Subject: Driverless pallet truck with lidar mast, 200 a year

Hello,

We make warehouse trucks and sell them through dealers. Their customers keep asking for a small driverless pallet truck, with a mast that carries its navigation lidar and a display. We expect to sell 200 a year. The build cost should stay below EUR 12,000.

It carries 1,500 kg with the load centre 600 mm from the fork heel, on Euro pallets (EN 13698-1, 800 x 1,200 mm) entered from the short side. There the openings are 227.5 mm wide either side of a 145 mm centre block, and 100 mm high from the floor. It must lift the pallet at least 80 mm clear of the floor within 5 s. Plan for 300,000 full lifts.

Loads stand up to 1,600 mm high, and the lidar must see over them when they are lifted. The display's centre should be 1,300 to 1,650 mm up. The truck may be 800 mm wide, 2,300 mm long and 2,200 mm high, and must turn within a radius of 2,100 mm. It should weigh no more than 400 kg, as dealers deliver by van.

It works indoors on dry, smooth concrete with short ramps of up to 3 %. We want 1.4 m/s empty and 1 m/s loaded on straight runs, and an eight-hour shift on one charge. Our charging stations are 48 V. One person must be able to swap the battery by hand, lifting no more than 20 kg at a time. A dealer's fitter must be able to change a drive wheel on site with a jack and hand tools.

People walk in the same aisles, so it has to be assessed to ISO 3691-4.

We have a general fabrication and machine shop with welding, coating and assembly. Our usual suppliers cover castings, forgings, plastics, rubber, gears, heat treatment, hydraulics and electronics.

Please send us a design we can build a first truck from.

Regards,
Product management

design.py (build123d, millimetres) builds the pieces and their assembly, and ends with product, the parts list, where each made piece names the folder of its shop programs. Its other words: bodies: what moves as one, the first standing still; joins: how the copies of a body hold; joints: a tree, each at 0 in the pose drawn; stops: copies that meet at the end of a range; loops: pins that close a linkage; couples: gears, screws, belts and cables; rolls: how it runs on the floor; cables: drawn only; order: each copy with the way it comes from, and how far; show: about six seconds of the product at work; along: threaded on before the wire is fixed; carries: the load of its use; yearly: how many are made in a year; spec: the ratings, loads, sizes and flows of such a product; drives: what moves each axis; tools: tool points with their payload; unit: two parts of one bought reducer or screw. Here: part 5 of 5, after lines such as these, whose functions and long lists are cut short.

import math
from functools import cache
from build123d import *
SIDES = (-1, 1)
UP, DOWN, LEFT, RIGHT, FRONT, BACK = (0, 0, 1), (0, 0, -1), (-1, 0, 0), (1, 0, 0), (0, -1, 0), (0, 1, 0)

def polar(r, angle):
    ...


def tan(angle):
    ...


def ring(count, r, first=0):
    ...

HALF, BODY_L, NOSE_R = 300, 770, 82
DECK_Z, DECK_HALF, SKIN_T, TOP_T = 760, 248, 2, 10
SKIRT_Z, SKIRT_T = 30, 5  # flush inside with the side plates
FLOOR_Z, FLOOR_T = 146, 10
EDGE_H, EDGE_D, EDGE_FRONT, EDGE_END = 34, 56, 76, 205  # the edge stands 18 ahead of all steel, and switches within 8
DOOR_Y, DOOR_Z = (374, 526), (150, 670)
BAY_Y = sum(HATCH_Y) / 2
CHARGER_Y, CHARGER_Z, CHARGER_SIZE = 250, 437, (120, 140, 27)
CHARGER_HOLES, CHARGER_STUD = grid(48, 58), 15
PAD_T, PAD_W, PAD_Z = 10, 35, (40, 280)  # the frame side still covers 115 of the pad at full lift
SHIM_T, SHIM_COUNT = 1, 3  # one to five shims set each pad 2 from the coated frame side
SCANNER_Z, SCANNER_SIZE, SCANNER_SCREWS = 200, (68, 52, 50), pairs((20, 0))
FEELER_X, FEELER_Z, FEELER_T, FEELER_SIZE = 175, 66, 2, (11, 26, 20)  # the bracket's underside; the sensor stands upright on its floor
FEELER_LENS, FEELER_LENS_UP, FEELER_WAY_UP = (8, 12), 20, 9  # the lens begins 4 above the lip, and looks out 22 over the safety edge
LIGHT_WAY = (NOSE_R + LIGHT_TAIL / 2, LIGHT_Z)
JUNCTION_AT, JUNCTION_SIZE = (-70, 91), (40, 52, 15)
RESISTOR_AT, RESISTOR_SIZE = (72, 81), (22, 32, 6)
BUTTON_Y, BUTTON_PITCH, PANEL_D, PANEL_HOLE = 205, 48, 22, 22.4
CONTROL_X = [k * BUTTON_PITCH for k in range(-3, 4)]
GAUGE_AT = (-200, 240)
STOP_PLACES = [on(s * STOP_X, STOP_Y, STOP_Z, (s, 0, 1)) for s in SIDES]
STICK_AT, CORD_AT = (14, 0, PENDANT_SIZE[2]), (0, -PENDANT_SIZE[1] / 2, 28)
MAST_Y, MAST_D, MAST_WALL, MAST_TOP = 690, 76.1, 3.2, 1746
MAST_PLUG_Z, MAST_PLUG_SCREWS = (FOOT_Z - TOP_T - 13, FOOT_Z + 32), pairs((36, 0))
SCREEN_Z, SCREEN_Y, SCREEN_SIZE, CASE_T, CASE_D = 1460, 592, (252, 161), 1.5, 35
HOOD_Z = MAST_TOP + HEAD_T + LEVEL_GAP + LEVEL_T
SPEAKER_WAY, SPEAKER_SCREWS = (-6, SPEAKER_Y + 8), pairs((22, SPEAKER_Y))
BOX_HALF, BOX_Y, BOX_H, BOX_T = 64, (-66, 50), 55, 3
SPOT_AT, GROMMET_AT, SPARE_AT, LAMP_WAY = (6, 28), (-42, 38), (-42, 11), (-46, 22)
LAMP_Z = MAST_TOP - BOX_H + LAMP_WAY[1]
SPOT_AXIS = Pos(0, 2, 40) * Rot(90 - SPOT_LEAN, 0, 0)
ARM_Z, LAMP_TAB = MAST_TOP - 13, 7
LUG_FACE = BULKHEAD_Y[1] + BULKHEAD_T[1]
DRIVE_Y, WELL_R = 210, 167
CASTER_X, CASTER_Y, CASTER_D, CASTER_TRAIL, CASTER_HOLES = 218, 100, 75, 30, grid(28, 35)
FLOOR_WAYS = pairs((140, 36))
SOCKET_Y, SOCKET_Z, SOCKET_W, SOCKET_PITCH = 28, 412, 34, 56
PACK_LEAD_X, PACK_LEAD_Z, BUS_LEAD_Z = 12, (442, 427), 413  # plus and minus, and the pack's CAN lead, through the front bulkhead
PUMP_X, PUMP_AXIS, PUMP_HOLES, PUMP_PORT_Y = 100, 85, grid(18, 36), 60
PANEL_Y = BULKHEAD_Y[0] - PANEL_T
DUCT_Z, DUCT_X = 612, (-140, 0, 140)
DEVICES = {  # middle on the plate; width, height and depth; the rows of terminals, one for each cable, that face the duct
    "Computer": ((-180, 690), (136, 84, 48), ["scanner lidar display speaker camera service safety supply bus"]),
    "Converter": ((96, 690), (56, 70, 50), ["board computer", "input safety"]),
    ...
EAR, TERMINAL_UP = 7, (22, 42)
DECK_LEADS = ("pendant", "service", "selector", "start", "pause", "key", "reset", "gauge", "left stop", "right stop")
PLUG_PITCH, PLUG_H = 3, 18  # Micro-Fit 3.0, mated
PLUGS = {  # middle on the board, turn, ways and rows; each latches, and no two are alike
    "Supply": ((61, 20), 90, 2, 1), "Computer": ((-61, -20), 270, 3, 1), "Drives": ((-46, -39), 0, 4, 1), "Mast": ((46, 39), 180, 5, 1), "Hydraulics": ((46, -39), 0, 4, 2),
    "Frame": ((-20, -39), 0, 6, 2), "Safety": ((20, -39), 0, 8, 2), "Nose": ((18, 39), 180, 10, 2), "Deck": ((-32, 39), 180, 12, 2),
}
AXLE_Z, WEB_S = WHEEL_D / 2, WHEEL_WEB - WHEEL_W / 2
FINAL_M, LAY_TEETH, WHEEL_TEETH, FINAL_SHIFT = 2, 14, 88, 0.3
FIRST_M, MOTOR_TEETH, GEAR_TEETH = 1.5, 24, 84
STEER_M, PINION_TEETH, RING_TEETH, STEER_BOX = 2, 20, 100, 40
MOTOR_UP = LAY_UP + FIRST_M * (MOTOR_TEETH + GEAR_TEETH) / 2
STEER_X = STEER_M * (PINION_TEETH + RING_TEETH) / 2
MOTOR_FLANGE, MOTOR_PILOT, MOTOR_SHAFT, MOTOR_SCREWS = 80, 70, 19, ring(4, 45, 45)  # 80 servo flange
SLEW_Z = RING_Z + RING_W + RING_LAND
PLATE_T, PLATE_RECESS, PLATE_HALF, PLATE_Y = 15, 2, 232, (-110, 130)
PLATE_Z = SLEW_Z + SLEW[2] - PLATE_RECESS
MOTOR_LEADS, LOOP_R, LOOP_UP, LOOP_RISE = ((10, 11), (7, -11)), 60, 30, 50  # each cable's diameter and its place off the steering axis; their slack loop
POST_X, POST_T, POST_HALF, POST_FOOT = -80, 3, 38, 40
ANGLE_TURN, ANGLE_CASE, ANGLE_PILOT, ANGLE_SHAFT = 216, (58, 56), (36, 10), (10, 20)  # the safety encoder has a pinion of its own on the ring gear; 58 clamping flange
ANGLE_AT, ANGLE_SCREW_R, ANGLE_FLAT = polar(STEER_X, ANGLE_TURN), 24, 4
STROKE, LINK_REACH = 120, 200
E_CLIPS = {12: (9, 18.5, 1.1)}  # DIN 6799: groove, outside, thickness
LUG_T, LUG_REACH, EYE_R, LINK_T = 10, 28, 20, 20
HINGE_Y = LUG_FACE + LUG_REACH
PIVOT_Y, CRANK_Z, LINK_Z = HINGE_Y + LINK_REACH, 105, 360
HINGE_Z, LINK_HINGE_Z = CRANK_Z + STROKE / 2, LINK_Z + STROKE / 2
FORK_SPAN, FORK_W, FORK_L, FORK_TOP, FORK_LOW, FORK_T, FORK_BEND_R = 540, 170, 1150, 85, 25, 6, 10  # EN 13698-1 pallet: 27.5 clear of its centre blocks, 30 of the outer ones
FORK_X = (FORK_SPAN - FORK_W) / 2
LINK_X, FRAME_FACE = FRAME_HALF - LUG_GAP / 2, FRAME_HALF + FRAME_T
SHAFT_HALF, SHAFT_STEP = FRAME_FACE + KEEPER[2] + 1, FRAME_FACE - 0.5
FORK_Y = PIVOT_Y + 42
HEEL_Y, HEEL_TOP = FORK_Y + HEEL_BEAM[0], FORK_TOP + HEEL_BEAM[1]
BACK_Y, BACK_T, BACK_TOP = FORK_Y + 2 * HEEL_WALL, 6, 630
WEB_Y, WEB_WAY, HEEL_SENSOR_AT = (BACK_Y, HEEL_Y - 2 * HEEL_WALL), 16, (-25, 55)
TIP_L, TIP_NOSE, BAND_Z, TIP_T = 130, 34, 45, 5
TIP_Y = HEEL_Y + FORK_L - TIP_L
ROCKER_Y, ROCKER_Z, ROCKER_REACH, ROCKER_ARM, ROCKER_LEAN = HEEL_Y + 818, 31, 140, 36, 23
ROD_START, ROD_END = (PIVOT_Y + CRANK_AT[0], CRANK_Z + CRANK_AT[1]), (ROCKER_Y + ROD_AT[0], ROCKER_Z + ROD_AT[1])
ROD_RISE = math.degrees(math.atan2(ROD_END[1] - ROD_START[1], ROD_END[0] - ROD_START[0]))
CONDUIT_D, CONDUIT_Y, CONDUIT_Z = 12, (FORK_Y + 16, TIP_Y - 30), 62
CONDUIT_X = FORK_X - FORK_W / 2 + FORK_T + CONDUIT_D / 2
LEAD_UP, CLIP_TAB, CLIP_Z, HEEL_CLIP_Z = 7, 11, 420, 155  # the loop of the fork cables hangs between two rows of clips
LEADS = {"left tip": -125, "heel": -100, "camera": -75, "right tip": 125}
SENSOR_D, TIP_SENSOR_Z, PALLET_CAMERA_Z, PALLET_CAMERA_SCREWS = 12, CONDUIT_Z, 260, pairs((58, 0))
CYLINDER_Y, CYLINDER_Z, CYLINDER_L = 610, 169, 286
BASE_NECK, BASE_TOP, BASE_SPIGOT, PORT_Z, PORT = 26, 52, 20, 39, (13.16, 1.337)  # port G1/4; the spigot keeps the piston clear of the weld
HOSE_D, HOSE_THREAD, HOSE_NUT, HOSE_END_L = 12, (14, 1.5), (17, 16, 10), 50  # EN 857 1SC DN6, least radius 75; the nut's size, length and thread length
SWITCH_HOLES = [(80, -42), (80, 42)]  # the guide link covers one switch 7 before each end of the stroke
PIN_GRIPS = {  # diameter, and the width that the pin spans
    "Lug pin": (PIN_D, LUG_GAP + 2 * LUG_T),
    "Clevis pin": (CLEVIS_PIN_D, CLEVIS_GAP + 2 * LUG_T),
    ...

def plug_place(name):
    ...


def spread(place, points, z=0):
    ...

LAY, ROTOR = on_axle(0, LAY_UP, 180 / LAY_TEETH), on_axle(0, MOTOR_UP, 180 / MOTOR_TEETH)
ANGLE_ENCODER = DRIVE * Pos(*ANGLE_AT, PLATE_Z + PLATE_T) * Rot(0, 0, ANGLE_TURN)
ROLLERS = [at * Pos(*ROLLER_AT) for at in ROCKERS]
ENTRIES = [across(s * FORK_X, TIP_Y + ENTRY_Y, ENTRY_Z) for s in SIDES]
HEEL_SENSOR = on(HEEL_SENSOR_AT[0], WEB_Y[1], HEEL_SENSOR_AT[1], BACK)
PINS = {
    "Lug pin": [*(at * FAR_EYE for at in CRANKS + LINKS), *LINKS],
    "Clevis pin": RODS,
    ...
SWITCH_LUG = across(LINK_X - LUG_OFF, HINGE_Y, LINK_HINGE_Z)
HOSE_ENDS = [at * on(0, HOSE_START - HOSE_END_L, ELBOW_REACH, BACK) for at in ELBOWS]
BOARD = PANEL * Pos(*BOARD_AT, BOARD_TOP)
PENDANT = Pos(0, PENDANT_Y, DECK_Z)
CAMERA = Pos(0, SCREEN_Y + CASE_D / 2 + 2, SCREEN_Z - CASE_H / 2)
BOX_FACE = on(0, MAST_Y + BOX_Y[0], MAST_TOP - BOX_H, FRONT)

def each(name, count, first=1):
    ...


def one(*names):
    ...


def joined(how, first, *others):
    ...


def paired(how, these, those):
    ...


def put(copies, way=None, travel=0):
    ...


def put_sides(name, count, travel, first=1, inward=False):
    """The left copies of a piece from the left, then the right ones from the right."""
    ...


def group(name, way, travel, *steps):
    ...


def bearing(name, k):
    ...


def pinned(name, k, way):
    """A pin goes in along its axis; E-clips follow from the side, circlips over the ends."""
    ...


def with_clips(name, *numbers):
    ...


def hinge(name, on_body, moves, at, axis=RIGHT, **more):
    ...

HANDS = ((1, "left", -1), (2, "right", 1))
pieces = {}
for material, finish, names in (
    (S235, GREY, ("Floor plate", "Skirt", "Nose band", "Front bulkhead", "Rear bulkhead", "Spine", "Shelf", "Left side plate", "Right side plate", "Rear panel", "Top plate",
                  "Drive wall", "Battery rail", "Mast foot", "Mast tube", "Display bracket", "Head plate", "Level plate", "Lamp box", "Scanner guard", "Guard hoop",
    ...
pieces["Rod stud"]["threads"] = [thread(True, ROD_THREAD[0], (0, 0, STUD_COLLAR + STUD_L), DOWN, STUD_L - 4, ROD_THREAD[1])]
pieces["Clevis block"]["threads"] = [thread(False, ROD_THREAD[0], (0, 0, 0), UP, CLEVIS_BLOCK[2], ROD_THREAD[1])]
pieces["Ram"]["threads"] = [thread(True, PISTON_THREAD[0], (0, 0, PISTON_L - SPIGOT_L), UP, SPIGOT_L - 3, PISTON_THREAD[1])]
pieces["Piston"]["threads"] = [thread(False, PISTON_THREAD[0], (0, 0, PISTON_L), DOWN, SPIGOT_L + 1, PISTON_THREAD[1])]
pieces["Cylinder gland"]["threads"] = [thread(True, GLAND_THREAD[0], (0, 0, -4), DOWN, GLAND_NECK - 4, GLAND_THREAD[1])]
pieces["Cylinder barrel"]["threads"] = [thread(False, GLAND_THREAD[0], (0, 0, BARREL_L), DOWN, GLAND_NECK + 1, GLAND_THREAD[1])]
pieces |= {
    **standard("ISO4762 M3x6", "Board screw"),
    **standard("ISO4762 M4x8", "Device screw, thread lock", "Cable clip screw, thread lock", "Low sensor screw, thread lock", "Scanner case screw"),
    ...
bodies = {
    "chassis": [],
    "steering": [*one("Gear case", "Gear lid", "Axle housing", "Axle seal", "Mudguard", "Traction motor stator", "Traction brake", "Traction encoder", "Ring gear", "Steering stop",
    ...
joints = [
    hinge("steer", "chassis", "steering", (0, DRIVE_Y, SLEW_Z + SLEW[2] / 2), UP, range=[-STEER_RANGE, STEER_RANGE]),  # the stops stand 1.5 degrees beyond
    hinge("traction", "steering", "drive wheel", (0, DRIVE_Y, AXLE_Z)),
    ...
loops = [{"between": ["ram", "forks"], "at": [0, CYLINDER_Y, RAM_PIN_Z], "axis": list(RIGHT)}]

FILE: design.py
for k, hand, s in HANDS:
    bodies |= {
        f"{hand} link": [f"Guide link-{k}", f"Link bush-{k + 2}", f"Link bush-{k + 4}"],
        f"{hand} rod": [*(f"{name}-{k}" for name in ("Clevis block", "Rod lock nut", "Rod stud", "Rod bar", "Rod eye")), *with_clips("Clevis pin", k),
                        *(copy for name in ("Clevis cheek", "Clevis set screw, thread lock", "Rod bush") for copy in each(name, 2, 2 * k - 1))],
        f"{hand} rocker": [f"Rocker tube-{k}", f"Rod pin-{k}", *with_clips("Roller axle", k), *each("Pin set screw, thread lock", 2, 10 + 2 * k),
                           *(copy for name in ("Rocker plate", "Rocker bush", "Rod set screw, thread lock", "Roller bearing inner ring", "Roller shim") for copy in each(name, 2, 2 * k - 1))],
        f"{hand} roller": [f"Load roller core-{k}", f"Load roller tyre-{k}", *each("Roller bearing outer ring", 2, 2 * k - 1)],
        f"{hand} entry roller": [f"Entry roller-{k}"],
        f"{hand} caster": [f"Sprung caster fork-{k}"],
        f"{hand} caster wheel": [f"Caster wheel-{k}"],
    }
    joints += [
        hinge(f"{hand} link", "chassis", f"{hand} link", (s * LINK_X, HINGE_Y, LINK_HINGE_Z)),
        hinge(f"{hand} rod", "crank", f"{hand} rod", (s * FORK_X, *ROD_START)),
        hinge(f"{hand} rocker", "forks", f"{hand} rocker", (s * FORK_X, ROCKER_Y, ROCKER_Z)),
        hinge(f"{hand} roller", f"{hand} rocker", f"{hand} roller", ROLLERS[k - 1].position),
        hinge(f"{hand} entry roller", "forks", f"{hand} entry roller", ENTRIES[k - 1].position),
        hinge(f"{hand} caster", "chassis", f"{hand} caster", (s * CASTER_X, CASTER_Y, FLOOR_Z - FLOOR_T - 13), UP),
        hinge(f"{hand} caster wheel", f"{hand} caster", f"{hand} caster wheel", (s * CASTER_X, CASTER_Y + CASTER_TRAIL, CASTER_D / 2)),
    ]
    loops += [{"between": [f"{hand} link", "forks"], "at": [s * LINK_X, PIVOT_Y, LINK_Z], "axis": list(RIGHT)},
              {"between": [f"{hand} rod", f"{hand} rocker"], "at": [s * FORK_X, *ROD_END], "axis": list(RIGHT)}]

SIDE_PLATES = one("Left side plate", "Right side plate")
# All welds are MAG fillets, but the rod studs, which are butt welded, and the doors' pegs and pins, which are stud welded. The piston is locked on the ram with thread lock.
# Wrapped bushes, spring pins, dowels, seal cases and clinched parts are oversize as sold, and drawn at the size of their holes
joins = [
    *joined("weld", "Floor plate-1", *one("Skirt", "Nose band", "Front bulkhead", "Rear bulkhead", "Spine"), *each("Drive wall", 2), *each("Battery rail", 4)),
    *joined("weld", "Front bulkhead-1", *one("Spine", "Shelf"), *each("Drive wall", 2), *SIDE_PLATES),
    *joined("weld", "Rear bulkhead-1", *one("Spine", "Shelf", "Top plate", "Switch lug", "Cylinder foot"), *each("Lug", 7), *SIDE_PLATES),
    *joined("weld", "Cylinder foot-1", "Floor plate-1", *each("Cylinder lug", 2)),
    *joined("weld", "Skirt-1", *SIDE_PLATES),
    *joined("weld", "Rear panel-1", "Top plate-1", *SIDE_PLATES),
    *joined("weld", "Heel beam-1", "Back plate-1", *each("Frame side", 2), *each("Fork", 2), *each("Heel web", 2)),
    *joined("weld", "Back plate-1", *each("Frame side", 2), *each("Frame lug", 2)),
    *joined("weld", "Cross beam-1", *each("Frame side", 2), "Ram foot-1"),
    *joined("weld", "Ram foot-1", *each("Lug", 2, 8)),
    *joined("weld", "Crank tube-1", *each("Crank plate", 2)),
    *joined("weld", "Mast tube-1", *one("Mast foot", "Display bracket", "Head plate")),
    *joined("weld", "Lamp box-1", "Head plate-1", *each("Lamp arm", 2)),
    *joined("weld", "Scanner guard-1", "Guard hoop-1"),
    *joined("weld", "Cylinder base-1", "Cylinder barrel-1"),
    *joined("press", "Nose band-1", *each("Cover standoff", 6), *each("Light grommet", 2), "Scanner grommet-1"),
    *joined("press", "Skirt-1", *each("Skirt grommet", 3)),
    *joined("press", "Floor plate-1", *each("Floor grommet", 2)),
    *joined("press", "Front bulkhead-1", *each("Battery grommet", 4), *each("Bus grommet", 2)),
    *joined("press", "Lower cover-1", "Scanner grommet-2"),
    *joined("press", "Mast tube-1", *each("Mast grommet", 2)),
    *joined("press", "Lamp box-1", *each("Lamp grommet", 2)),
    *paired("press", one("Head plate", "Level plate"), one("Head grommet", "Speaker grommet")),
    *joined("press", "Head plate-1", *each("Level dowel", 2)),
    *joined("press", "Electrics plate-1", *each("Board standoff", 6)),
    *joined("solder", "Controller board-1", *(f"{name} plug-1" for name in PLUGS)),
    *joined("press", "Display case-1", *each("Camera nut", 2)),
    *joined("press", "Hood-1", *each("Hood insert", 4)),  # melted in by their knurl
    *joined("press", "Gear case-1", "Axle seal-1", *each("Lid dowel", 2)),
    *joined("press", "Axle housing-1", "Axle bearing outer ring-1"),
    *joined("press", "Axle-1", *each("Axle bearing inner ring", 2)),
    *joined("press", "Lay shaft-1", "Lay gear-1", *each("Lay bearing inner ring", 2)),
    *joined("press", "Steering pinion-1", "Pinion bearing inner ring-1"),
    *joined("clamp", "Steering pinion-1", "Pinion clip-1"),
    *paired("press", one("Ring gear", "Cable post"), each("Cable grip", 2)),
    *joined("press", "Ring gear-1", "Steering stop-1"),
    *joined("press", "Drive plate-1", *each("Steering stop", 2, 2)),
    *joined("press", "Crank tube-1", *each("Crank bush", 2)),
    *joined("press", "Cylinder gland-1", "Wiper-1"),
    *paired("press", one("Cylinder base", "Ram"), each("Cylinder bush", 2)),
    *joined("press", "Piston-1", "Piston seal-1"),  # stretched over the piston into its groove
    *(join for name, (d, _) in PIN_GRIPS.items() if d not in E_CLIPS for k in range(1, len(PINS[name]) + 1) for join in joined("clamp", *with_clips(name, k))),
    *joined("press", "Charging block-1", *each("Charging contact", 2)),  # these contacts are sprung
    *paired("press", 2 * ["Battery socket-1"] + 2 * ["Battery socket-2"], each("Battery contact", 4)),  # these float in their socket
    *paired("press", 2 * ["Battery-1"] + 2 * ["Battery-2"], each("Battery pin", 4)),
    *joined("linked", "Key ring-1", "Cam lock-1"),
    *joined("glue", "Lower cover-1", *each("Light strip", 2)),
    *joined("glue", "Pendant-1", "Pendant magnet foot-1"),
    *joined("magnet", "Pendant magnet foot-1", "Deck-1"),
]
for k, hand, s in HANDS:
    joins += [
        *joined("weld", f"Fork-{k}", f"Frame side-{k}", f"Tip plate-{k}", f"Tip band-{k}", f"Conduit-{k}", *each("Heel web", 2), *each("Rocker boss", 2, 2 * k - 1)),
        *joined("press", SIDE_PLATES[k - 1], *each("Access plug", 4, 4 * k - 3)),
        *joined("press", f"Conduit-{k}", *each("Conduit grommet", 2, 2 * k - 1)),
        *joined("weld", f"Tip plate-{k}", f"Tip band-{k}", *each("Entry lug", 2, 2 * k - 1)),
        *joined("weld", f"Rod bar-{k}", f"Rod eye-{k}", f"Rod stud-{k}"),
        *joined("weld", f"Clevis block-{k}", *each("Clevis cheek", 2, 2 * k - 1)),
        *joined("weld", f"Rocker tube-{k}", *each("Rocker plate", 2, 2 * k - 1)),
        *joined("weld", f"Battery door-{k}", f"Door pin-{k}", *each("Door peg", 2, 2 * k - 1)),
        *joined("weld", f"Crank plate-{k}", f"Crank boss-{k}"),
        *joined("press", f"Crank plate-{k}", f"Link bush-{k}"),
        *joined("press", f"Crank boss-{k}", *each("Clevis bush", 2, 2 * k - 1)),
        *joined("press", f"Guide link-{k}", f"Link bush-{k + 2}", f"Link bush-{k + 4}"),
        *joined("press", f"Rocker tube-{k}", *each("Rocker bush", 2, 2 * k - 1)),
        *joined("press", f"Rod eye-{k}", *each("Rod bush", 2, 2 * k - 1)),
        *joined("press", f"Load roller core-{k}", *each("Roller bearing outer ring", 2, 2 * k - 1)),
    ]


def fork_steps(k):
    return group(f"fork {k}", BACK, 150, put(f"Tip plate-{k}"), put(each("Entry lug", 2, 2 * k - 1), DOWN, 30), put(f"Tip band-{k}", DOWN, 80), put(f"Fork-{k}", FRONT, 40),
                 put(f"Conduit-{k}", DOWN, 80), put(each("Rocker boss", 2, 2 * k - 1), DOWN, 50))


def rod_steps(k):
    """Rod, rocker and roller are put together on the bench, and go into the fork from below."""
    a, b = 2 * k - 1, 2 * k
    along = (0, -math.cos(math.radians(ROD_RISE)), -math.sin(math.radians(ROD_RISE)))
    return group(
        f"rocker {k}", DOWN, 150, put(f"Rocker tube-{k}"), *put_sides("Rocker plate", 1, 60, a), *put_sides("Rocker bush", 1, 40, a),
        *group(f"rod {k}", UP, 60, put(f"Rod bar-{k}"), put(f"Rod eye-{k}", [-v for v in along], 30), put(f"Rod stud-{k}", along, 30),
               *put_sides("Rod bush", 1, 40, a), put(f"Rod lock nut-{k}", along, 55),
               *group(f"clevis {k}", along, 40, put(f"Clevis block-{k}"), put(each("Clevis cheek", 2, a), along, 10))),
        put(f"Rod pin-{k}", RIGHT, 140), put(each("Rod set screw, thread lock", 2, a), UP, 15),
        *group(f"roller {k}", BACK, 80, put([f"Load roller core-{k}", f"Load roller tyre-{k}"]), put(bearing("Roller", a), LEFT, 25), put(bearing("Roller", b), RIGHT, 25)),
        put(each("Roller shim", 2, a), BACK, 70), *pinned("Roller axle", k, RIGHT), put(each("Pin set screw, thread lock", 2, 10 + a + 1), UP, 15))


def door_steps(k, s):
    out, inward = (s, 0, 0), (-s, 0, 0)
    steps = [put(f"Battery door-{k}"), put([f"Door pin-{k}", *each("Door peg", 2, 2 * k - 1)], inward, 15), put(f"Door handle-{k}", out, 15), put(each("Handle screw", 2, 2 * k - 1), inward, 20),
             put([f"Cam lock-{k}", *(one("Key ring") if s < 0 else [])], out, 40), put(f"Lock nut-{k}", inward, 35)]
    tilt = {"at": [s * HALF, BAY_Y, DOOR_Z[0]], "axis": [0, s, 0], "angle": 4}
    return [{"group": f"door {k}", "steps": steps}, {"put": [f"@door {k}"], "turn": tilt, "path": [[0, 0, 7], [s * 60, 0, 0]]},
            {"put": [f"Lock cam-{k}"], "path": [[-s * 35, 0, 0], [0, 0, 130]]}]  # the cam is fitted on the bench, and the key turns it behind the side plate


order = [
    # the chassis is welded and coated
    put("Floor plate-1"), put("Skirt-1", UP, 130), put("Spine-1", UP, 30), put(each("Battery rail", 4), UP, 30), put("Front bulkhead-1", FRONT, 60), put("Rear bulkhead-1", UP, 620),
    put("Shelf-1", UP, 320), put(each("Drive wall", 2), UP, 620), put("Nose band-1", UP, 620), put([*each("Lug", 7), "Switch lug-1"], BACK, 280),
    *group("cylinder bracket", BACK, 280, put("Cylinder foot-1"), put(each("Cylinder lug", 2), BACK, 20)),  # reamed before it goes in
    put("Left side plate-1", LEFT, 30), put("Right side plate-1", RIGHT, 30), put("Top plate-1", UP, 30), put("Rear panel-1", BACK, 30),
    put(each("Cover standoff", 6), BACK, 30),
    put([*each("Skirt grommet", 3), "Scanner grommet-1"], BACK, 12), put(each("Floor grommet", 2), UP, 15), *put_sides("Light grommet", 1, 8),
    put([*each("Battery grommet", 4), *each("Bus grommet", 2)], FRONT, 12), put("Mast connector-1", DOWN, 50), put(each("Mast connector screw", 2), DOWN, 20),
    put(each("Cable clip", 4, 8), BACK, 20), put(each("Cable clip screw, thread lock", 4, 8), BACK, 20),
    # fittings on the skirt, and the casters
    put("Safety edge-1", FRONT, 220), put(each("Edge screw", 2), BACK, 30), *put_sides("Edge screw", 1, 30, 3, inward=True),
    *(put([f"Low sensor bracket-{k}", f"Low sensor-{k}"], FRONT, 60) for k in (1, 2)), put(each("Low sensor screw, thread lock", 4), FRONT, 60),
    put(one("Edge junction box", "Edge end resistor"), FRONT, 60), put(each("Block screw", 4), FRONT, 70),
    *(put([f"Caster plate-{k}", f"Sprung caster fork-{k}", f"Caster wheel-{k}"], DOWN, 120) for k in (1, 2)), put(each("Caster screw, thread lock", 8), DOWN, 150),
    # the drive unit is built on the bench
    *group("drive unit", UP, 780,
           put("Gear case-1"), put("Axle seal-1", LEFT, 60),
           *group("traction motor", RIGHT, 80, put(one("Traction motor stator", "Traction motor rotor", "Traction brake", "Traction encoder")),
                  put("Gear key-2", (ROTOR * Pos(1, 0, 0)).position - ROTOR.position, 20), put("Motor pinion-1", LEFT, 45), put("Pinion washer-1", LEFT, 10), put("Pinion screw, thread lock-1", LEFT, 25)),
           put(each("Motor screw, thread lock", 4), RIGHT, 210),
           *group("axle", RIGHT, 70, put("Axle housing-1"), put(bearing("Axle", 1), RIGHT, 25), put("Axle-1", RIGHT, 110), put("Bearing spacer-1", LEFT, 90), put(bearing("Axle", 2), LEFT, 60)),
           put(each("Housing screw, thread lock", 6), RIGHT, 100), put("Mudguard-1", RIGHT, 100), put(each("Mudguard screw, thread lock", 2), RIGHT, 100),
           put("Seal spacer-1", LEFT, 60), {"put": ["Wheel gear key-1"], "path": [[0, 0, 10], [-50, 0, 0]]},
           *group("gears", LEFT, 70, put("Lay shaft-1"), put("Gear key-1", (LAY * Pos(1, 0, 0)).position - LAY.position, 20), put("Lay gear-1", LEFT, 30),
                  put(bearing("Lay", 1), RIGHT, 15), put(bearing("Lay", 2), LEFT, 15), put("Wheel gear-1", DOWN, 80)),
           put("End washer-1", LEFT, 30), put("Axle screw, thread lock-1", LEFT, 50),
           put(each("Lid dowel", 2), LEFT, 25), put("Gear lid-1", LEFT, 30), put(each("Lid screw", 8), LEFT, 35),
           put(one("Drive wheel core", "Drive tyre"), RIGHT, 90), put(each("Wheel screw, thread lock", 5), RIGHT, 40),
           *group("ring gear", UP, 40, put("Ring gear-1"), put("Steering stop-1", UP, 40), put("Cable grip-1", UP, 25)), put(each("Carrier screw, thread lock", 4), UP, 50),
           *group("drive plate", UP, 70, put("Drive plate-1"), put(each("Steering stop", 2, 2), UP, 40),
                  put(one("Slewing bearing inner ring", "Slewing bearing outer ring"), DOWN, 40), put(each("Outer ring screw", 10), DOWN, 60),
                  *group("pinion", DOWN, 25, put("Steering pinion-1"), put(bearing("Pinion", 1), UP, 30), put("Pinion clip-1", UP, 8)), put("Pinion housing-1", DOWN, 50),
                  *group("gearmotor", UP, 45, put(one("Steering gearbox", "Steering gearbox output", "Steering motor stator", "Steering motor rotor", "Steering encoder")),
                         put("Pinion key-1", (*polar(1, 180 / PINION_TEETH), 0), 40)),
                  put(each("Gearbox screw", 4), DOWN, 80),
                  put(one("Steering angle encoder", "Steering angle encoder shaft"), UP, 40), put(each("Angle encoder screw, thread lock", 3), DOWN, 60),
                  put("Angle pinion-1", DOWN, 30), put("Angle set screw, thread lock-1", (*polar(1, ANGLE_TURN + 180 / PINION_TEETH), 0), 15),
                  *group("cable post", UP, 20, put("Cable post-1"), put("Cable grip-2", RIGHT, 25)), put(each("Cable post screw", 2), UP, 20)),
           put(each("Inner ring screw", 10), UP, 230)),
    put(each("Drive bolt", 6), UP, 380),
    # hydraulics
    *group("cylinder", BACK, 220, put("Cylinder base-1"), put("Cylinder barrel-1", UP, 30), put("Cylinder bush-1", RIGHT, 40),
           put("Burst valve-1", FRONT, 30), put("Hose elbow-1", FRONT, 25), put("Hose end-1", UP, 15),
           *group("ram", UP, 190, put("Ram-1"), put("Cylinder bush-2", RIGHT, 40), put("Piston-1", DOWN, 20), put("Piston seal-1", DOWN, 15)), put("Breather-1", BACK, 10),
           *group("gland", UP, 100, put("Cylinder gland-1"), put("Wiper-1", UP, 15))),
    *pinned("Cylinder pin", 1, RIGHT), put(each("Cylinder set screw, thread lock", 2), BACK, 15),
    put("Power pack-1", UP, 320), put(each("Power pack screw", 4), DOWN, 30), put("Hose elbow-2", BACK, 25), put("Hose end-2", DOWN, 15),
    # the load frame is welded and coated, takes its linkage, and is pinned to the chassis
    *group("load frame", BACK, 280,
           put("Heel beam-1"), put(each("Heel web", 2), DOWN, 20), put("Back plate-1", UP, 20), put(each("Frame lug", 2), FRONT, 30), *put_sides("Frame side", 1, 20),
           *group("beam", FRONT, 100, put("Cross beam-1"), *group("ram bracket", DOWN, 20, put("Ram foot-1"), put(each("Lug", 2, 8), DOWN, 20))),  # the bracket is reamed before it goes on
           *fork_steps(1), *fork_steps(2),
           put(["Conduit grommet-1", "Conduit grommet-3"], FRONT, 10), put(["Conduit grommet-2", "Conduit grommet-4"], BACK, 10),
           put(each("Cable clip", 7), FRONT, 20), put(each("Cable clip screw, thread lock", 7), FRONT, 20), put("Pallet sensor-1", BACK, 50), put("Pallet sensor nut-1", BACK, 15),
           *(step for k, hand, s in HANDS for step in (
               *group(f"link {k}", FRONT, 260, put(f"Guide link-{k}"), put([f"Link bush-{k + 2}", f"Link bush-{k + 4}"], RIGHT, 25)), *pinned("Lug pin", k + 4, (s, 0, 0)))),
           put(each("Pin set screw, thread lock", 2, 10), DOWN, 340),
           *group("crank", FRONT, 260, put("Crank tube-1"), *put_sides("Crank plate", 1, 110), *put_sides("Crank boss", 1, 45), *put_sides("Crank bush", 1, 55),
                  *put_sides("Link bush", 1, 25), *put_sides("Clevis bush", 1, 30), *put_sides("Clevis bush", 1, 30, 3)),
           put("Crank shaft-1", RIGHT, 2 * SHAFT_HALF), *put_sides("Keeper plate", 1, 10), *put_sides("Keeper screw, thread lock", 2, 20), *rod_steps(1), *rod_steps(2),
           *(step for k, hand, s in HANDS for step in (
               put(f"Rocker pin-{k}", (s, 0, 0), FORK_W + 5), put(each("Rocker set screw, thread lock", 2, 2 * k - 1), DOWN, 15),
               *pinned("Clevis pin", k, (-s, 0, 0)), put(each("Clevis set screw, thread lock", 2, 2 * k - 1), (0, tan(ROD_RISE), -1), 15),
               put(f"Fork tip sensor-{k}", BACK, 50), {"put": [f"Sensor nut-{k}"], "path": [[0, -38, 0], [0, 0, -60]]},
               put(f"Entry roller-{k}", DOWN, 60), *pinned("Entry pin", k, (s, 0, 0)))),
           put("Pallet camera-1", FRONT, 40), put(each("Pallet camera screw", 2), FRONT, 40)),
    *(step for k in (1, 2, 3, 4) for step in pinned("Lug pin", k, RIGHT if k % 2 else LEFT)), *pinned("Cylinder pin", 2, RIGHT),
    put(each("Pin set screw, thread lock", 7), UP, 15), put(each("Pin set screw, thread lock", 2, 8), BACK, 15),
    *(step for k, hand, s in HANDS for step in group(  # the gaps beside the pinned frame are measured, and the pads shimmed to suit
        f"pad {k}", DOWN, PAD_Z[1] - SKIRT_Z + 10, put(f"Guide pad-{k}"), *(put(f"Guide shim-{SHIM_COUNT * k - j}", (s, 0, 0), 10) for j in range(SHIM_COUNT)))),
    *put_sides("Guide pad screw, thread lock", 2, 25),
    {"put": each("Lift end switch", 2), "path": [[-25, 0, 0], [0, 40, 0], [0, 0, 420]]}, put(each("Sensor nut", 2, 3), LEFT, 35), *put_sides("Access plug", 4, 10),
    # electrics, batteries and doors
    {"group": "electrics", "steps": [
        put("Electrics plate-1"), put(each("Board standoff", 6), BACK, 20),
        *group("board", FRONT, 20, put("Controller board-1"), put([f"{name} plug-1" for name in PLUGS], FRONT, 10)),
        put(each("Board spacer", 6), FRONT, 20), put("Board cover-1", FRONT, 35), put(each("Board screw", 6), FRONT, 20),
        put(one(*DEVICES), FRONT, 30), put(each("Device screw, thread lock", 2 * len(DEVICES)), FRONT, 90)]},
    {"put": ["@electrics"], "path": [[0, -4, 0], [0, 0, 320]]},
    put(each("Electrics plate screw, thread lock", 6), FRONT, 90),
    *(put([f"Battery socket-{k}", *each("Battery contact", 2, 2 * k - 1)], (s, 0, 0), 320) for k, hand, s in HANDS),
    *put_sides("Socket screw", 2, 320), *(put([f"Battery-{k}", *each("Battery pin", 2, 2 * k - 1)], (s, 0, 0), 310) for k, hand, s in HANDS), *put_sides("Battery screw", 1, 30),
    *door_steps(1, -1), *door_steps(2, 1),
    put(["Charging block-1", *each("Charging contact", 2)], LEFT, 30), put(each("Charging block screw", 4), LEFT, 50),
    # deck and covers
    *group("deck", UP, 100, put("Deck-1"), put([*one("Pendant socket", "Service socket", "Mode selector", "Key switch", "Battery gauge"), *each("Push button", 3)], UP, 40), put(each("Panel nut", 8), DOWN, 100),
           *(step for k, hand, s in HANDS for step in (put([f"Emergency stop body-{k}", f"Emergency stop button-{k}"], (s, 0, 1), 40), put(f"Panel nut-{k + 8}", (-s, 0, -1), 40)))),
    *put_sides("Deck screw, thread lock", 4, 20),
    *group("lower cover", FRONT, 180, put("Lower cover-1"), put("Scanner grommet-2", BACK, 10), put("Light strip-1", (-1, -1, 0), 20), put("Light strip-2", (1, -1, 0), 20),
           put(one("Obstacle scanner", "Scanner window", "Scanner status pane"), FRONT, 20), put(each("Scanner screw", 2), BACK, 20), put(each("Scanner case screw", 2), UP, 15)),
    *put_sides("Lower cover screw, thread lock", 2, 20),
    *group("guard", FRONT, 90, put("Scanner guard-1"), put("Guard hoop-1", FRONT, 60)), put(each("Guard screw", 4), FRONT, 90),
    put("Front cover-1", FRONT, 180), put(each("Cover screw, nylon patch", 2), FRONT, 20), *put_sides("Cover screw, nylon patch", 2, 20, 3),
    # the mast is built on the bench
    *group("mast", UP, 30, put("Mast foot-1"), put("Mast tube-1", UP, 20), put("Display bracket-1", FRONT, 50), put("Head plate-1", UP, 20),
           *group("lamp box", FRONT, 160, put("Lamp box-1"), *put_sides("Lamp arm", 1, 20)), put(each("Mast grommet", 2), FRONT, 10),
           put(one("Spot lamp", "Spot lamp lens"), FRONT, 30), {"put": ["Spot lamp nut-1"], "path": [[0, 13, 0], [0, 0, -50]]},
           put("Cable gland-1", FRONT, 30), {"put": ["Gland nut-1"], "path": [[0, 8, 0], [0, 0, -60]]},
           put(each("Side lamp", 2), DOWN, 50), put(each("Lamp screw", 4), FRONT, 110), put(each("Lamp nut", 4), BACK, 20),
           *put_sides("Lamp grommet", 1, 10), put("Head grommet-1", DOWN, 8),
           put(each("Level dowel", 2), UP, 10),
           *group("lidar", UP, 20, put("Level plate-1"), put("Speaker grommet-1", DOWN, 8), put(one("Navigation lidar", "Speaker"), UP, 20), put(each("Lidar screw", 5), DOWN, 15)),
           *(step for k in range(1, 5) for step in group(f"jack {k}", UP, 15, put(f"Jack screw-{k}"), put(f"Jack nut-{k}", DOWN, 15))), put(each("Level screw, thread lock", 2), UP, 15),
           *group("hood", UP, 190, put("Hood-1"), put(each("Hood insert", 4), DOWN, 15)), put(each("Hood screw, nylon patch", 4), DOWN, 70),
           *group("display", FRONT, 20, put("Display case-1"), put(each("Camera nut", 2), UP, 10), put("Mast camera-1", DOWN, 20), put(each("Camera screw", 2), DOWN, 40),
                  put(one("Display", "Display glass"), FRONT, 50)),
           put(each("Display screw", 4), BACK, 110)),
    put(each("Mast bolt", 4), UP, 40),
    put(one("Pendant", "Pendant magnet foot", "Joystick"), UP, 20), put("Cable gland-2", FRONT, 15),
]


def cable(d, *way, finish="black rubber"):
    """Straight runs joined by bends of 3.3 diameters. A name in the way is the body that carries the next points; between two bodies the cable hangs free."""
    runs, through = [["chassis"]], []
    for stop in way:
        runs.append([stop]) if isinstance(stop, str) else runs[-1].append(Vector(stop))
    for body, *points in (run for run in runs if len(run) > 1):
        ways = [(b - a).normalized() for a, b in zip(points, points[1:])]
        marks = [(points[0], ways[0])]
        for p, a, b in zip(points[1:], ways, ways[1:]):
            leg = 3.3 * d * tan(a.get_angle(b) / 2)
            marks += [(p - a * leg, a), (p + b * leg, b)]
        through += [[body, [round(v, 2) for v in p], [round(v, 4) for v in a]] for p, a in (*marks, (points[-1], ways[-1]))]
    return {"d": d, "finish": finish, "through": through}


def terminal(name, which, z):
    """From one of a device's terminals to the height z in the duct."""
    (x, middle), (w, h, _), rows = DEVICES[name]
    up, row = next((up, row.split()) for up, row in zip(TERMINAL_UP, rows) if which in row.split())
    x += (w - 4) * ((row.index(which) + 0.5) / len(row) - 0.5)
    return [(x, PANEL_Y - up, middle + math.copysign(h / 2 + 3, DUCT_Z - middle)), (x, PANEL_Y - up, z)]


def to_terminal(name, which, z, y=None):
    """Comes along the duct, or along a lane at y in front of it."""
    end, corner = terminal(name, which, z)
    return [*([(corner[0], y, z)] if y else []), corner, end]


def to_plug(name, y, dx=0):
    """From a lane at y into a plug of the controller board."""
    x, face, z = (BOARD * plug_place(name) * Pos(dx, 0, PLUG_H)).position
    return [(x, y, z), (x, face, z)]


def to_deck_connector(name, y):
    (x, z), (_, _, depth), _ = DEVICES["Deck connector"]
    row, column = divmod(DECK_LEADS.index(name), 2)
    x, z = x + 8 * SIDES[column], z + 12 * (2 - row)
    return [(x, y, z), (x, PANEL_Y - depth, z)]


def jumper(d, a, a_end, b, b_end, z, **more):
    return cable(d, *terminal(a, a_end, z), *to_terminal(b, b_end, z), **more)


def board_lead(d, device, which, z, plug, y=308, dx=0):
    return cable(d, *to_terminal(device, which, z, y)[::-1], *to_plug(plug, y, dx))


def deck_lead(d, name, x, y=BUTTON_Y):
    lane, end = to_deck_connector(name, 290)
    return cable(d, (x, y, BARREL_Z), (x, y, 694), (x + 25, 275, 694), lane, end)


def motor_lead(d, x, which, z):
    """From its grip in the ring gear, once round the steering axis to its grip in the post."""
    low = MOTOR_TOP + LOOP_UP + x
    corners = [(x, LOOP_R + 7), (-LOOP_R, LOOP_R + 7), *ring(8, LOOP_R / math.cos(math.radians(22.5)), 202.5)[:6]]
    loop = [(u, DRIVE_Y + v, low + LOOP_RISE * max(k - 1, 0) / 6) for k, (u, v) in enumerate(corners)]
    return cable(d, "steering", (x, DRIVE_Y, PLUG_Z), (x, DRIVE_Y, SLEW_Z + 7), "chassis", (x, DRIVE_Y + 3.3 * d, low), *loop,
                 (POST_X - 55, DRIVE_Y + LOOP_R, low + LOOP_RISE), (POST_X - 55, DRIVE_Y + LOOP_R, z), *to_terminal("Traction drive", which, z, DRIVE_Y + LOOP_R))


def oil_hose():
    """Hangs between its two crimped ends in an S of two equal arcs, of radius 135."""
    low, high = ((at * Pos(0, 0, HOSE_END_L)).position for at in HOSE_ENDS)
    drop, aside = high.Z - low.Z, Vector(low.X - high.X, low.Y - high.Y, 0)
    radius, swing = (drop ** 2 + aside.length ** 2) / (4 * aside.length), 2 * math.degrees(math.atan2(aside.length, drop))

    def mark(body, end, way, angle):
        along, out = polar(1, angle)
        point = end + (aside.normalized() * (1 - along) + Vector(DOWN) * out) * (way * radius)
        return [body, [round(v, 2) for v in point], [round(v, 4) for v in aside.normalized() * out + Vector(DOWN) * along]]

    return {"d": HOSE_D, "finish": "black rubber", "through": [*(mark("chassis", high, 1, f * swing) for f in (0, 0.5, 1)), *(mark("cylinder", low, -1, f * swing) for f in (0.5, 0))]}


def down_mast(x, y, z):
    return [(x, MAST_Y + y, z), (x, MAST_Y + y, MAST_PLUG_Z[1])]


def from_mast(x, y):
    """From the mast's connector, over the left battery and forward through the duct."""
    return [(x, MAST_Y + y, MAST_PLUG_Z[0]), (x, MAST_Y + y, 704 + y / 2), (x - 60, 546, 704 + y / 2), (x - 140, 450, DUCT_Z + y / 2)]


def from_heel(x, name):
    """Up the heel beam, between it and the crank tube."""
    return [(x, FORK_Y - LEAD_UP, HEEL_TOP + 10), (LEADS[name], BACK_Y - LEAD_UP, HEEL_TOP + 50), *from_forks(name)]


def from_forks(name):
    """Up the back plate, in a loop that takes the stroke, and up the rear bulkhead to the duct."""
    x = LEADS[name]
    return [(x, BACK_Y - LEAD_UP, 450), (x, BACK_Y - 67, 450), (x, BACK_Y - 67, 400), "chassis", (x, LUG_FACE + LEAD_UP, 400), (x, LUG_FACE + LEAD_UP, DUCT_Z + 8),
            (math.copysign(max(abs(x), 100), x), 380, DUCT_Z + 8)]


def from_nose(x, y, lane):
    """Up behind the front cover, and back over the drive unit."""
    return [(x, y, 360), (x, 88, 470), (x, 88, 640), (x, lane, 640)]


RED, BARREL_Z, PLUG_Z = "red rubber", DECK_Z - 30, AXLE_Z + MOTOR_UP + MOTOR_FLANGE / 2 + 14
MOTOR_TOP = PLATE_Z + PLATE_T
STUD_Z = DEVICES["Battery fuses"][0][1] - DEVICES["Battery fuses"][1][1] / 2 - 3
SWITCHES = spread(SWITCH_LUG, SWITCH_HOLES, LUG_T / 2 - 40.5)
THICK, HEAVY = 6.5, 8  # single cores of 10 and 16 mm2

# Rails. Each heavy core has a stud of its own; each other lead ends in a keyed plug at both ends.
#   48 V, 50 A (100 A peak): two packs in parallel, 10 mm2 a pole, each through its own 60 A fuse. On through the 80 A fuse and 16 mm2 to the main contactor.
#   Charging, 46 A: block, diode and a 60 A fuse in 10 mm2; the contacts are dead away from the station.
#   Precharge, 1 A: 5 A fuse, relay and 47 ohm fill the drives' capacitors for 1 s before the main contactor closes. Its mirror contact is checked at each start.
#   48 V switched, by the branch fuses: traction drive (40 A, 10 mm2), pump contactor (30 A, 2 x 4 mm2) and steering drive (15 A, 2 x 1.5 mm2).
#   24 V, 8 A: 7.5 A fuse, key switch, converter, then the controller board, the computer and the safety controller, which feed their sensors and lamps.
#   24 V safe, 1.1 A: through two relay contacts of the safety controller to the board's outputs for the lowering valve and the pump contactor's coil.
# Loads and inputs
#   Traction motor, 25 A (75 A peak): traction drive, 4 x 4 mm2. Its encoder and its spring brake: the drive's feedback and brake output, second cable.
#   Both are gripped in the ring gear and in the post, and the loop of over 500 mm between takes the steering.
#   Steering motor, 6 A (18 A peak), and its encoder: steering drive, one cable each. Pump motor, 22 A: pump contactor.
#   Safety controller: both stop buttons, safety edge, scanner, fork tip sensors, lower lift switch, and second contacts of selector, reset button and the pendant's enabling key.
#   It reads the wheel's angle from the safety encoder on the ring gear, by a cable of its own, and stops the truck if the steering motor's encoder differs by 3 degrees.
#   It reads speed and direction from the traction encoder's sin/cos tracks, which the traction drive passes on by the cable that also selects its safely limited speed.
#   The lower lift switch has two tested channels. Only while both are on, and if they fell when the pump last ran, do the forks count as down.
#   A stop button or the edge takes away the drives' torque, closes the brake, and drops the main contactor and the safe 24 V, until the reset button.
#   The scanner's warning field slows the truck. Its protective field, chosen by speed and steering, or a tip sensor stops it; it goes on 2 s after the field is clear.
#   With the selector at manual, the pendant drives it at 0.3 m/s, and the scanner still stops it nose first. The brake's lever frees it for towing.
#   Safe speeds: 1.6 m/s with the forks down, 1.1 m/s with them raised (the brake gives 1.25 m/s2 laden: 0.5 m), and 0.3 m/s forks first.
#   In turns the safe speed falls to 0.6 m/s beyond 10 degrees of steering and to 0.3 m/s beyond 30, so that the flanks, which no field covers, never sweep aside faster than 0.3 m/s.
#   Into an occupied field the enabling key allows only 0.05 m/s: with 100 ms of delay the laden truck stops in 6 mm, of the 10 that the edge has left before the guard strikes.
#   Upper lift switch, pallet sensor, low sensors, buttons, selector and pendant: board inputs. Lamps and light strips: board outputs. Drives, packs, gauge and computer: CAN.
#   Lidar, display with the mast camera, speaker, pallet camera, the scanner's data and the service socket: computer, with power in the same cable. There is no fan.
cables = [
    # supply
    *(cable(THICK, (s * PACK_LEAD_X, BAY_Y + s * SOCKET_Y - SOCKET_W / 2, z), (s * PACK_LEAD_X, PANEL_Y - up, z), (s * PACK_LEAD_X, PANEL_Y - up, STUD_Z), finish=finish)
      for s in SIDES for z, up, finish in zip(PACK_LEAD_Z, TERMINAL_UP, (RED, "black rubber"))),
    *(cable(4, (s * PACK_LEAD_X, BAY_Y + s * SOCKET_Y - SOCKET_W / 2, BUS_LEAD_Z), (s * PACK_LEAD_X, 360, BUS_LEAD_Z), (s * 30, 356, 444), (s * 30, 306, 444), (s * 30, 306, 600 + 3 * s),
            *to_terminal("Steering drive", f"{hand}_pack", 600 + 3 * s, 306)) for k, hand, s in HANDS),
    *(cable(THICK, (8 - HALF, CHARGER_Y, CHARGER_Z + k * CHARGER_STUD), (-262 - 6 * k, CHARGER_Y, CHARGER_Z + k * CHARGER_STUD), (-262 - 6 * k, CHARGER_Y, 606),
            *to_terminal(name, which, 606, 280 + 6 * k), finish=finish) for k, name, which, finish in ((-1, "Battery fuses", "charge_minus", "black rubber"), (1, "Charging diode", "in", RED))),
    jumper(THICK, "Charging diode", "out", "Battery fuses", "charge", 604, finish=RED),
    jumper(HEAVY, "Battery fuses", "main", "Main contactor", "in", 614, finish=RED),
    jumper(HEAVY, "Main contactor", "out", "Branch fuses", "in", 608, finish=RED),
    jumper(HEAVY, "Battery fuses", "main_minus", "Branch fuses", "minus", 610),
    jumper(3, "Battery fuses", "precharge", "Precharge relay", "in", 596, finish=RED),
    jumper(3, "Precharge relay", "out", "Main contactor", "precharge", 590, finish=RED),
    jumper(THICK, "Branch fuses", "traction", "Traction drive", "plus", 618, finish=RED),
    jumper(THICK, "Branch fuses", "traction_minus", "Traction drive", "minus", 618),
    jumper(7, "Branch fuses", "steering", "Steering drive", "supply", 626),
    jumper(10, "Branch fuses", "pump", "Pump contactor", "in", 612),
    jumper(5, "Battery fuses", "logic", "Deck connector", "battery", 630),
    jumper(5, "Deck connector", "converter", "Converter", "input", 634),
    board_lead(5, "Converter", "board", 634, "Supply"),
    jumper(5, "Converter", "computer", "Computer", "supply", 626),
    jumper(4, "Converter", "safety", "Safety controller", "supply", 636),
    # motors
    *(motor_lead(d, x, which, z) for (d, x), which, z in zip(MOTOR_LEADS, ("motor", "encoder"), (616, 606))),
    cable(7, (STEER_X, DRIVE_Y + 44, MOTOR_TOP + 145), (STEER_X, 284, MOTOR_TOP + 145), (60, 284, 610), *to_terminal("Steering drive", "motor", 610, 284)),
    cable(5, (STEER_X - 27, DRIVE_Y, MOTOR_TOP + 176), (60, DRIVE_Y, MOTOR_TOP + 176), (30, 262, 602), *to_terminal("Steering drive", "encoder", 602, 262)),

    cable(10, (PUMP_X - 120, BAY_Y - 17, 620), (PUMP_X - 120, 282, 620), *to_terminal("Pump contactor", "out", 620, 282)),
    cable(4, (PUMP_X, BAY_Y - 32, 622), (PUMP_X, 312, 622), *to_plug("Hydraulics", 312, -2)),
    oil_hose(),
    # control
    board_lead(4, "Pump contactor", "coil", 596, "Hydraulics", dx=2),
    board_lead(4, "Steering drive", "board", 598, "Drives"),
    board_lead(4, "Computer", "bus", 628, "Computer"),
    board_lead(6, "Safety controller", "board", 628, "Safety", 302),
    board_lead(7, "Deck connector", "board", 624, "Deck", 294),
    jumper(6, "Steering drive", "traction", "Traction drive", "bus", 604),
    jumper(4, "Safety controller", "contactor", "Main contactor", "coil", 598),
    jumper(3, "Safety controller", "precharge", "Precharge relay", "coil", 602),
    jumper(6, "Safety controller", "drives", "Steering drive", "safety", 630),
    jumper(6, "Safety controller", "speed", "Traction drive", "safety", 610),
    cable(6, (ANGLE_ENCODER * Pos(0, 0, ANGLE_CASE[1] + 30)).position, (ANGLE_AT[0], DRIVE_Y + ANGLE_AT[1], 618), (ANGLE_AT[0], 258, 618), *to_terminal("Safety controller", "angle", 618, 258)),
    jumper(5, "Safety controller", "computer", "Computer", "safety", 622),
    jumper(7, "Deck connector", "safety", "Safety controller", "deck", 626),
    jumper(5, "Deck connector", "service", "Computer", "service", 614),
    # deck
    *(deck_lead(d, name, x) for d, name, x in zip((6, 5, 4, 4, 4, 5, 4), DECK_LEADS, CONTROL_X)),
    deck_lead(4, "gauge", *GAUGE_AT),
    *(cable(5, (at * Pos(0, 0, -30)).position, (at * Pos(0, 0, -70)).position, (s * 200, 270, 666), *to_deck_connector(f"{hand} stop", 290)) for (k, hand, s), at in zip(HANDS, STOP_PLACES)),
    cable(6, (PENDANT * Pos(*CORD_AT) * Pos(0, 10, 0)).position, (0, 515, DECK_Z + CORD_AT[2]), (-60, 440, DECK_Z + 4), (-120, 290, DECK_Z + 4), (-120, 180, DECK_Z + 14), (-116, 100, DECK_Z + 16),
          (-124, 70, DECK_Z - 24), (-166, 70, DECK_Z - 24), (-160, 104, DECK_Z + 22), (CONTROL_X[0], 168, DECK_Z + 70), (CONTROL_X[0], BUTTON_Y, DECK_Z + 66), (CONTROL_X[0], BUTTON_Y, DECK_Z + 42)),
    # nose
    *(cable(4, *((s * x, y, FEELER_Z + FEELER_WAY_UP) for x, y in ((FEELER_X, -2 * FEELER_T), (FEELER_X, FLOOR_WAYS[1][1]), (143, FLOOR_WAYS[1][1]))), *from_nose(s * 143, FLOOR_WAYS[1][1], 250),
            *to_plug("Nose", 300, -2 * s)) for s in SIDES),
    cable(4, (JUNCTION_AT[0] - 12, 0, JUNCTION_AT[1] + 14), (JUNCTION_AT[0] - 12, FLOOR_WAYS[1][1], JUNCTION_AT[1] + 14), (-137, FLOOR_WAYS[1][1], JUNCTION_AT[1] + 14),
          *from_nose(-137, FLOOR_WAYS[1][1], 256), *to_terminal("Safety controller", "edge", 632, 276)),
    cable(5, (JUNCTION_AT[0] - JUNCTION_SIZE[0] / 2, -8, 78), (-108, -8, 78), (-150, -18, SKIRT_Z + EDGE_H)),
    cable(3, (RESISTOR_AT[0] + RESISTOR_SIZE[0] / 2, -3, 70), (92, -3, 70), (102, -10, SKIRT_Z + EDGE_H)),
    *(cable(5, (2.6 * s, -SKIN_T, SCANNER_Z), (2.6 * s, 34, SCANNER_Z), (2.6 * s, 34, 360), (2.6 * s, 88, 470), (2.6 * s, 88, 600), (60 * s, 170, 626), *to_terminal(name, "scanner", 626, 268))
      for s, name in zip(SIDES, ("Computer", "Safety controller"))),
    *(cable(3, (s * (HALF + SKIN_T), *LIGHT_WAY), (s * 255, *LIGHT_WAY), (s * 255, LIGHT_WAY[0], 480), (s * 200, 120, 655), (s * 200, 270, 655),
            *to_plug("Nose", 295, -6 * s)) for s in SIDES),
    # lift and forks
    *(cable(4, at.position, (x, at.position.Y, at.position.Z), (x, 545, at.position.Z), (x, 545, DUCT_Z), (x, 296, DUCT_Z), *end)
      for at, x, end in zip(SWITCHES, (150, 158), (to_terminal("Safety controller", "lift", DUCT_Z, 296), to_plug("Frame", 296, 3)))),
    *(cable(4, "forks", (s * FORK_X, TIP_Y + TIP_L - 40, TIP_SENSOR_Z), (s * FORK_X, TIP_Y + 28, TIP_SENSOR_Z), (s * CONDUIT_X, TIP_Y - 14, CONDUIT_Z), (s * CONDUIT_X, FORK_Y - LEAD_UP, CONDUIT_Z),
            *from_heel(s * CONDUIT_X, f"{hand} tip"), (LEADS[f"{hand} tip"], 290, DUCT_Z + 8), *to_terminal("Safety controller", f"{hand}_tip", DUCT_Z + 8, 290)) for k, hand, s in HANDS),
    cable(4, "forks", (HEEL_SENSOR * Pos(0, 0, -32)).position, (HEEL_SENSOR_AT[0], FORK_Y - LEAD_UP, HEEL_SENSOR_AT[1]), *from_heel(HEEL_SENSOR_AT[0], "heel"),
          (LEADS["heel"], 314, DUCT_Z + 8), *to_plug("Frame", 314, -3)),
    cable(5, "forks", (-30, BACK_Y - 13, PALLET_CAMERA_Z + 13), (-30, BACK_Y - 13, 300), (LEADS["camera"], BACK_Y - LEAD_UP, 380), *from_forks("camera"), (-100, 353, DUCT_Z + 8),
          *to_terminal("Computer", "camera", DUCT_Z + 8)),
    # mast
    cable(7, *down_mast(0, 0, HOOD_Z)),
    cable(7, (0, SCREEN_Y + CASE_D - CASE_T, SCREEN_Z), *down_mast(0, -12, SCREEN_Z)),
    cable(4, (0, CAMERA.position.Y, SCREEN_Z - SCREEN_SIZE[1] / 2 + 11), CAMERA.position),
    cable(3, (SPEAKER_WAY[0], MAST_Y + SPEAKER_WAY[1], HOOD_Z), (SPEAKER_WAY[0], MAST_Y + SPEAKER_WAY[1], LAMP_Z + 9), *down_mast(SPEAKER_WAY[0], 8, LAMP_Z + 9)),
    *(cable(3, (s * 140, MAST_Y - 23, ARM_Z - 9), (s * 140, MAST_Y - 42, ARM_Z - 12), (s * 95, MAST_Y + LAMP_WAY[0], LAMP_Z), (s * 3, MAST_Y + LAMP_WAY[0], LAMP_Z), *down_mast(s * 3, 16, LAMP_Z))
      for s in SIDES),
    cable(3, (BOX_FACE * Pos(*SPOT_AT) * SPOT_AXIS * Pos(-24, 0, -6)).position, (GROMMET_AT[0], 584, MAST_TOP - BOX_H + GROMMET_AT[1]), (GROMMET_AT[0], 646, MAST_TOP - BOX_H + GROMMET_AT[1]),
          (0, 644, LAMP_Z + 7), *down_mast(0, 22, LAMP_Z + 7)),
    *(cable(d, *from_mast(x, y), (x - 140, 300, DUCT_Z + y / 2), *to_terminal("Computer", which, DUCT_Z + y / 2, 300)) for d, x, y, which in ((7, 0, 0, "lidar"), (7, 0, -12, "display"), (3, 6, 8, "speaker"))),
    cable(5, *from_mast(0, 18), (-140, 304, DUCT_Z + 9), *to_plug("Mast", 304)),
]

TRACTION_RATIO, STEER_RATIO = WHEEL_TEETH / LAY_TEETH * GEAR_TEETH / MOTOR_TEETH, RING_TEETH / PINION_TEETH * STEER_BOX
product = {
    "name": "Driverless pallet truck (AGV) with lidar mast",
    "yearly": 200,
    "pieces": pieces,
    "bodies": bodies,
    "joins": joins,
    "joints": joints,
    "loops": loops,
    "stops": [{"joint": "lift", "at": 0, "between": ["Piston-1", "Cylinder base-1"]}, {"joint": "lift", "at": STROKE, "between": ["Piston-1", "Cylinder gland-1"]}],
    "couples": [
        {"follows": "lay shaft", "drive": "traction", "ratio": -WHEEL_TEETH / LAY_TEETH, "between": ["Lay shaft-1", "Wheel gear-1"]},
        {"follows": "traction rotor", "drive": "lay shaft", "ratio": -GEAR_TEETH / MOTOR_TEETH, "between": ["Motor pinion-1", "Lay gear-1"]},
        {"follows": "steering pinion", "drive": "steer", "ratio": -RING_TEETH / PINION_TEETH, "between": ["Steering pinion-1", "Ring gear-1"]},
        {"follows": "angle pinion", "drive": "steer", "ratio": -RING_TEETH / PINION_TEETH, "between": ["Angle pinion-1", "Ring gear-1"]},
        {"follows": "steering rotor", "drive": "steering pinion", "ratio": STEER_BOX, "between": ["Steering motor rotor-1", "Steering gearbox output-1"], "unit": True},
    ],
    "drives": [  # motor torque times ratio, less the losses of the gears
        {"joint": "traction", "by": ["Traction motor stator-1", "Traction motor rotor-1"], "rated": 67, "peak": 190, "speed": round(3000 * 6 / TRACTION_RATIO), "brake": True},
        {"joint": "steer", "by": ["Steering motor stator-1", "Steering motor rotor-1"], "rated": 110, "peak": 280, "speed": round(3000 * 6 / STEER_RATIO)},
        {"joint": "lift", "by": ["Cylinder barrel-1", "Piston-1"], "rated": 18000, "peak": 19500, "speed": 34, "brake": True},  # the check valve holds it
    ],
    "tools": [{"on": f"Fork-{k}", "at": [s * FORK_X, HEEL_Y + 600, FORK_TOP], "payload_kg": 750} for k, hand, s in HANDS],
    "rolls": {"along": list(FRONT), "driven_by": "traction",
              "wheels": [["traction", "Drive tyre-1"], *([f"{hand} caster wheel", f"Caster wheel-{k}"] for k, hand, s in HANDS), *([f"{hand} roller", f"Load roller tyre-{k}"] for k, hand, s in HANDS)]},
    "carries": [{"on": each("Fork", 2), "newtons": 14700}],
    "cables": cables,
    "order": order,
    "show": [
        {"move": {"steer": 60}, "seconds": 0.6}, {"move": {"steer": -60}, "seconds": 0.9}, {"move": {"steer": 0}, "seconds": 0.6},
        {"move": {"traction": -300}, "seconds": 1.2}, {"move": {"lift": STROKE}, "seconds": 1.5}, {"move": {"traction": 300}, "seconds": 1.6}, {"move": {"lift": 0}, "seconds": 1.2},
    ],
    "spec": {
        "grams": 340000,
        "volts": 48,
        "run_hours": 8,
        "loads": [{"in": "Cylinder barrel-1", "bar": 120}],
        "flows": [{"of": "hydraulic oil", "bar": 120, "in": list((HOSE_ENDS[0] * Pos(0, 0, HOSE_END_L - 2)).position), "out": [0, CYLINDER_Y, CYLINDER_Z + BASE_TOP], "bore": 5}],
    },
}
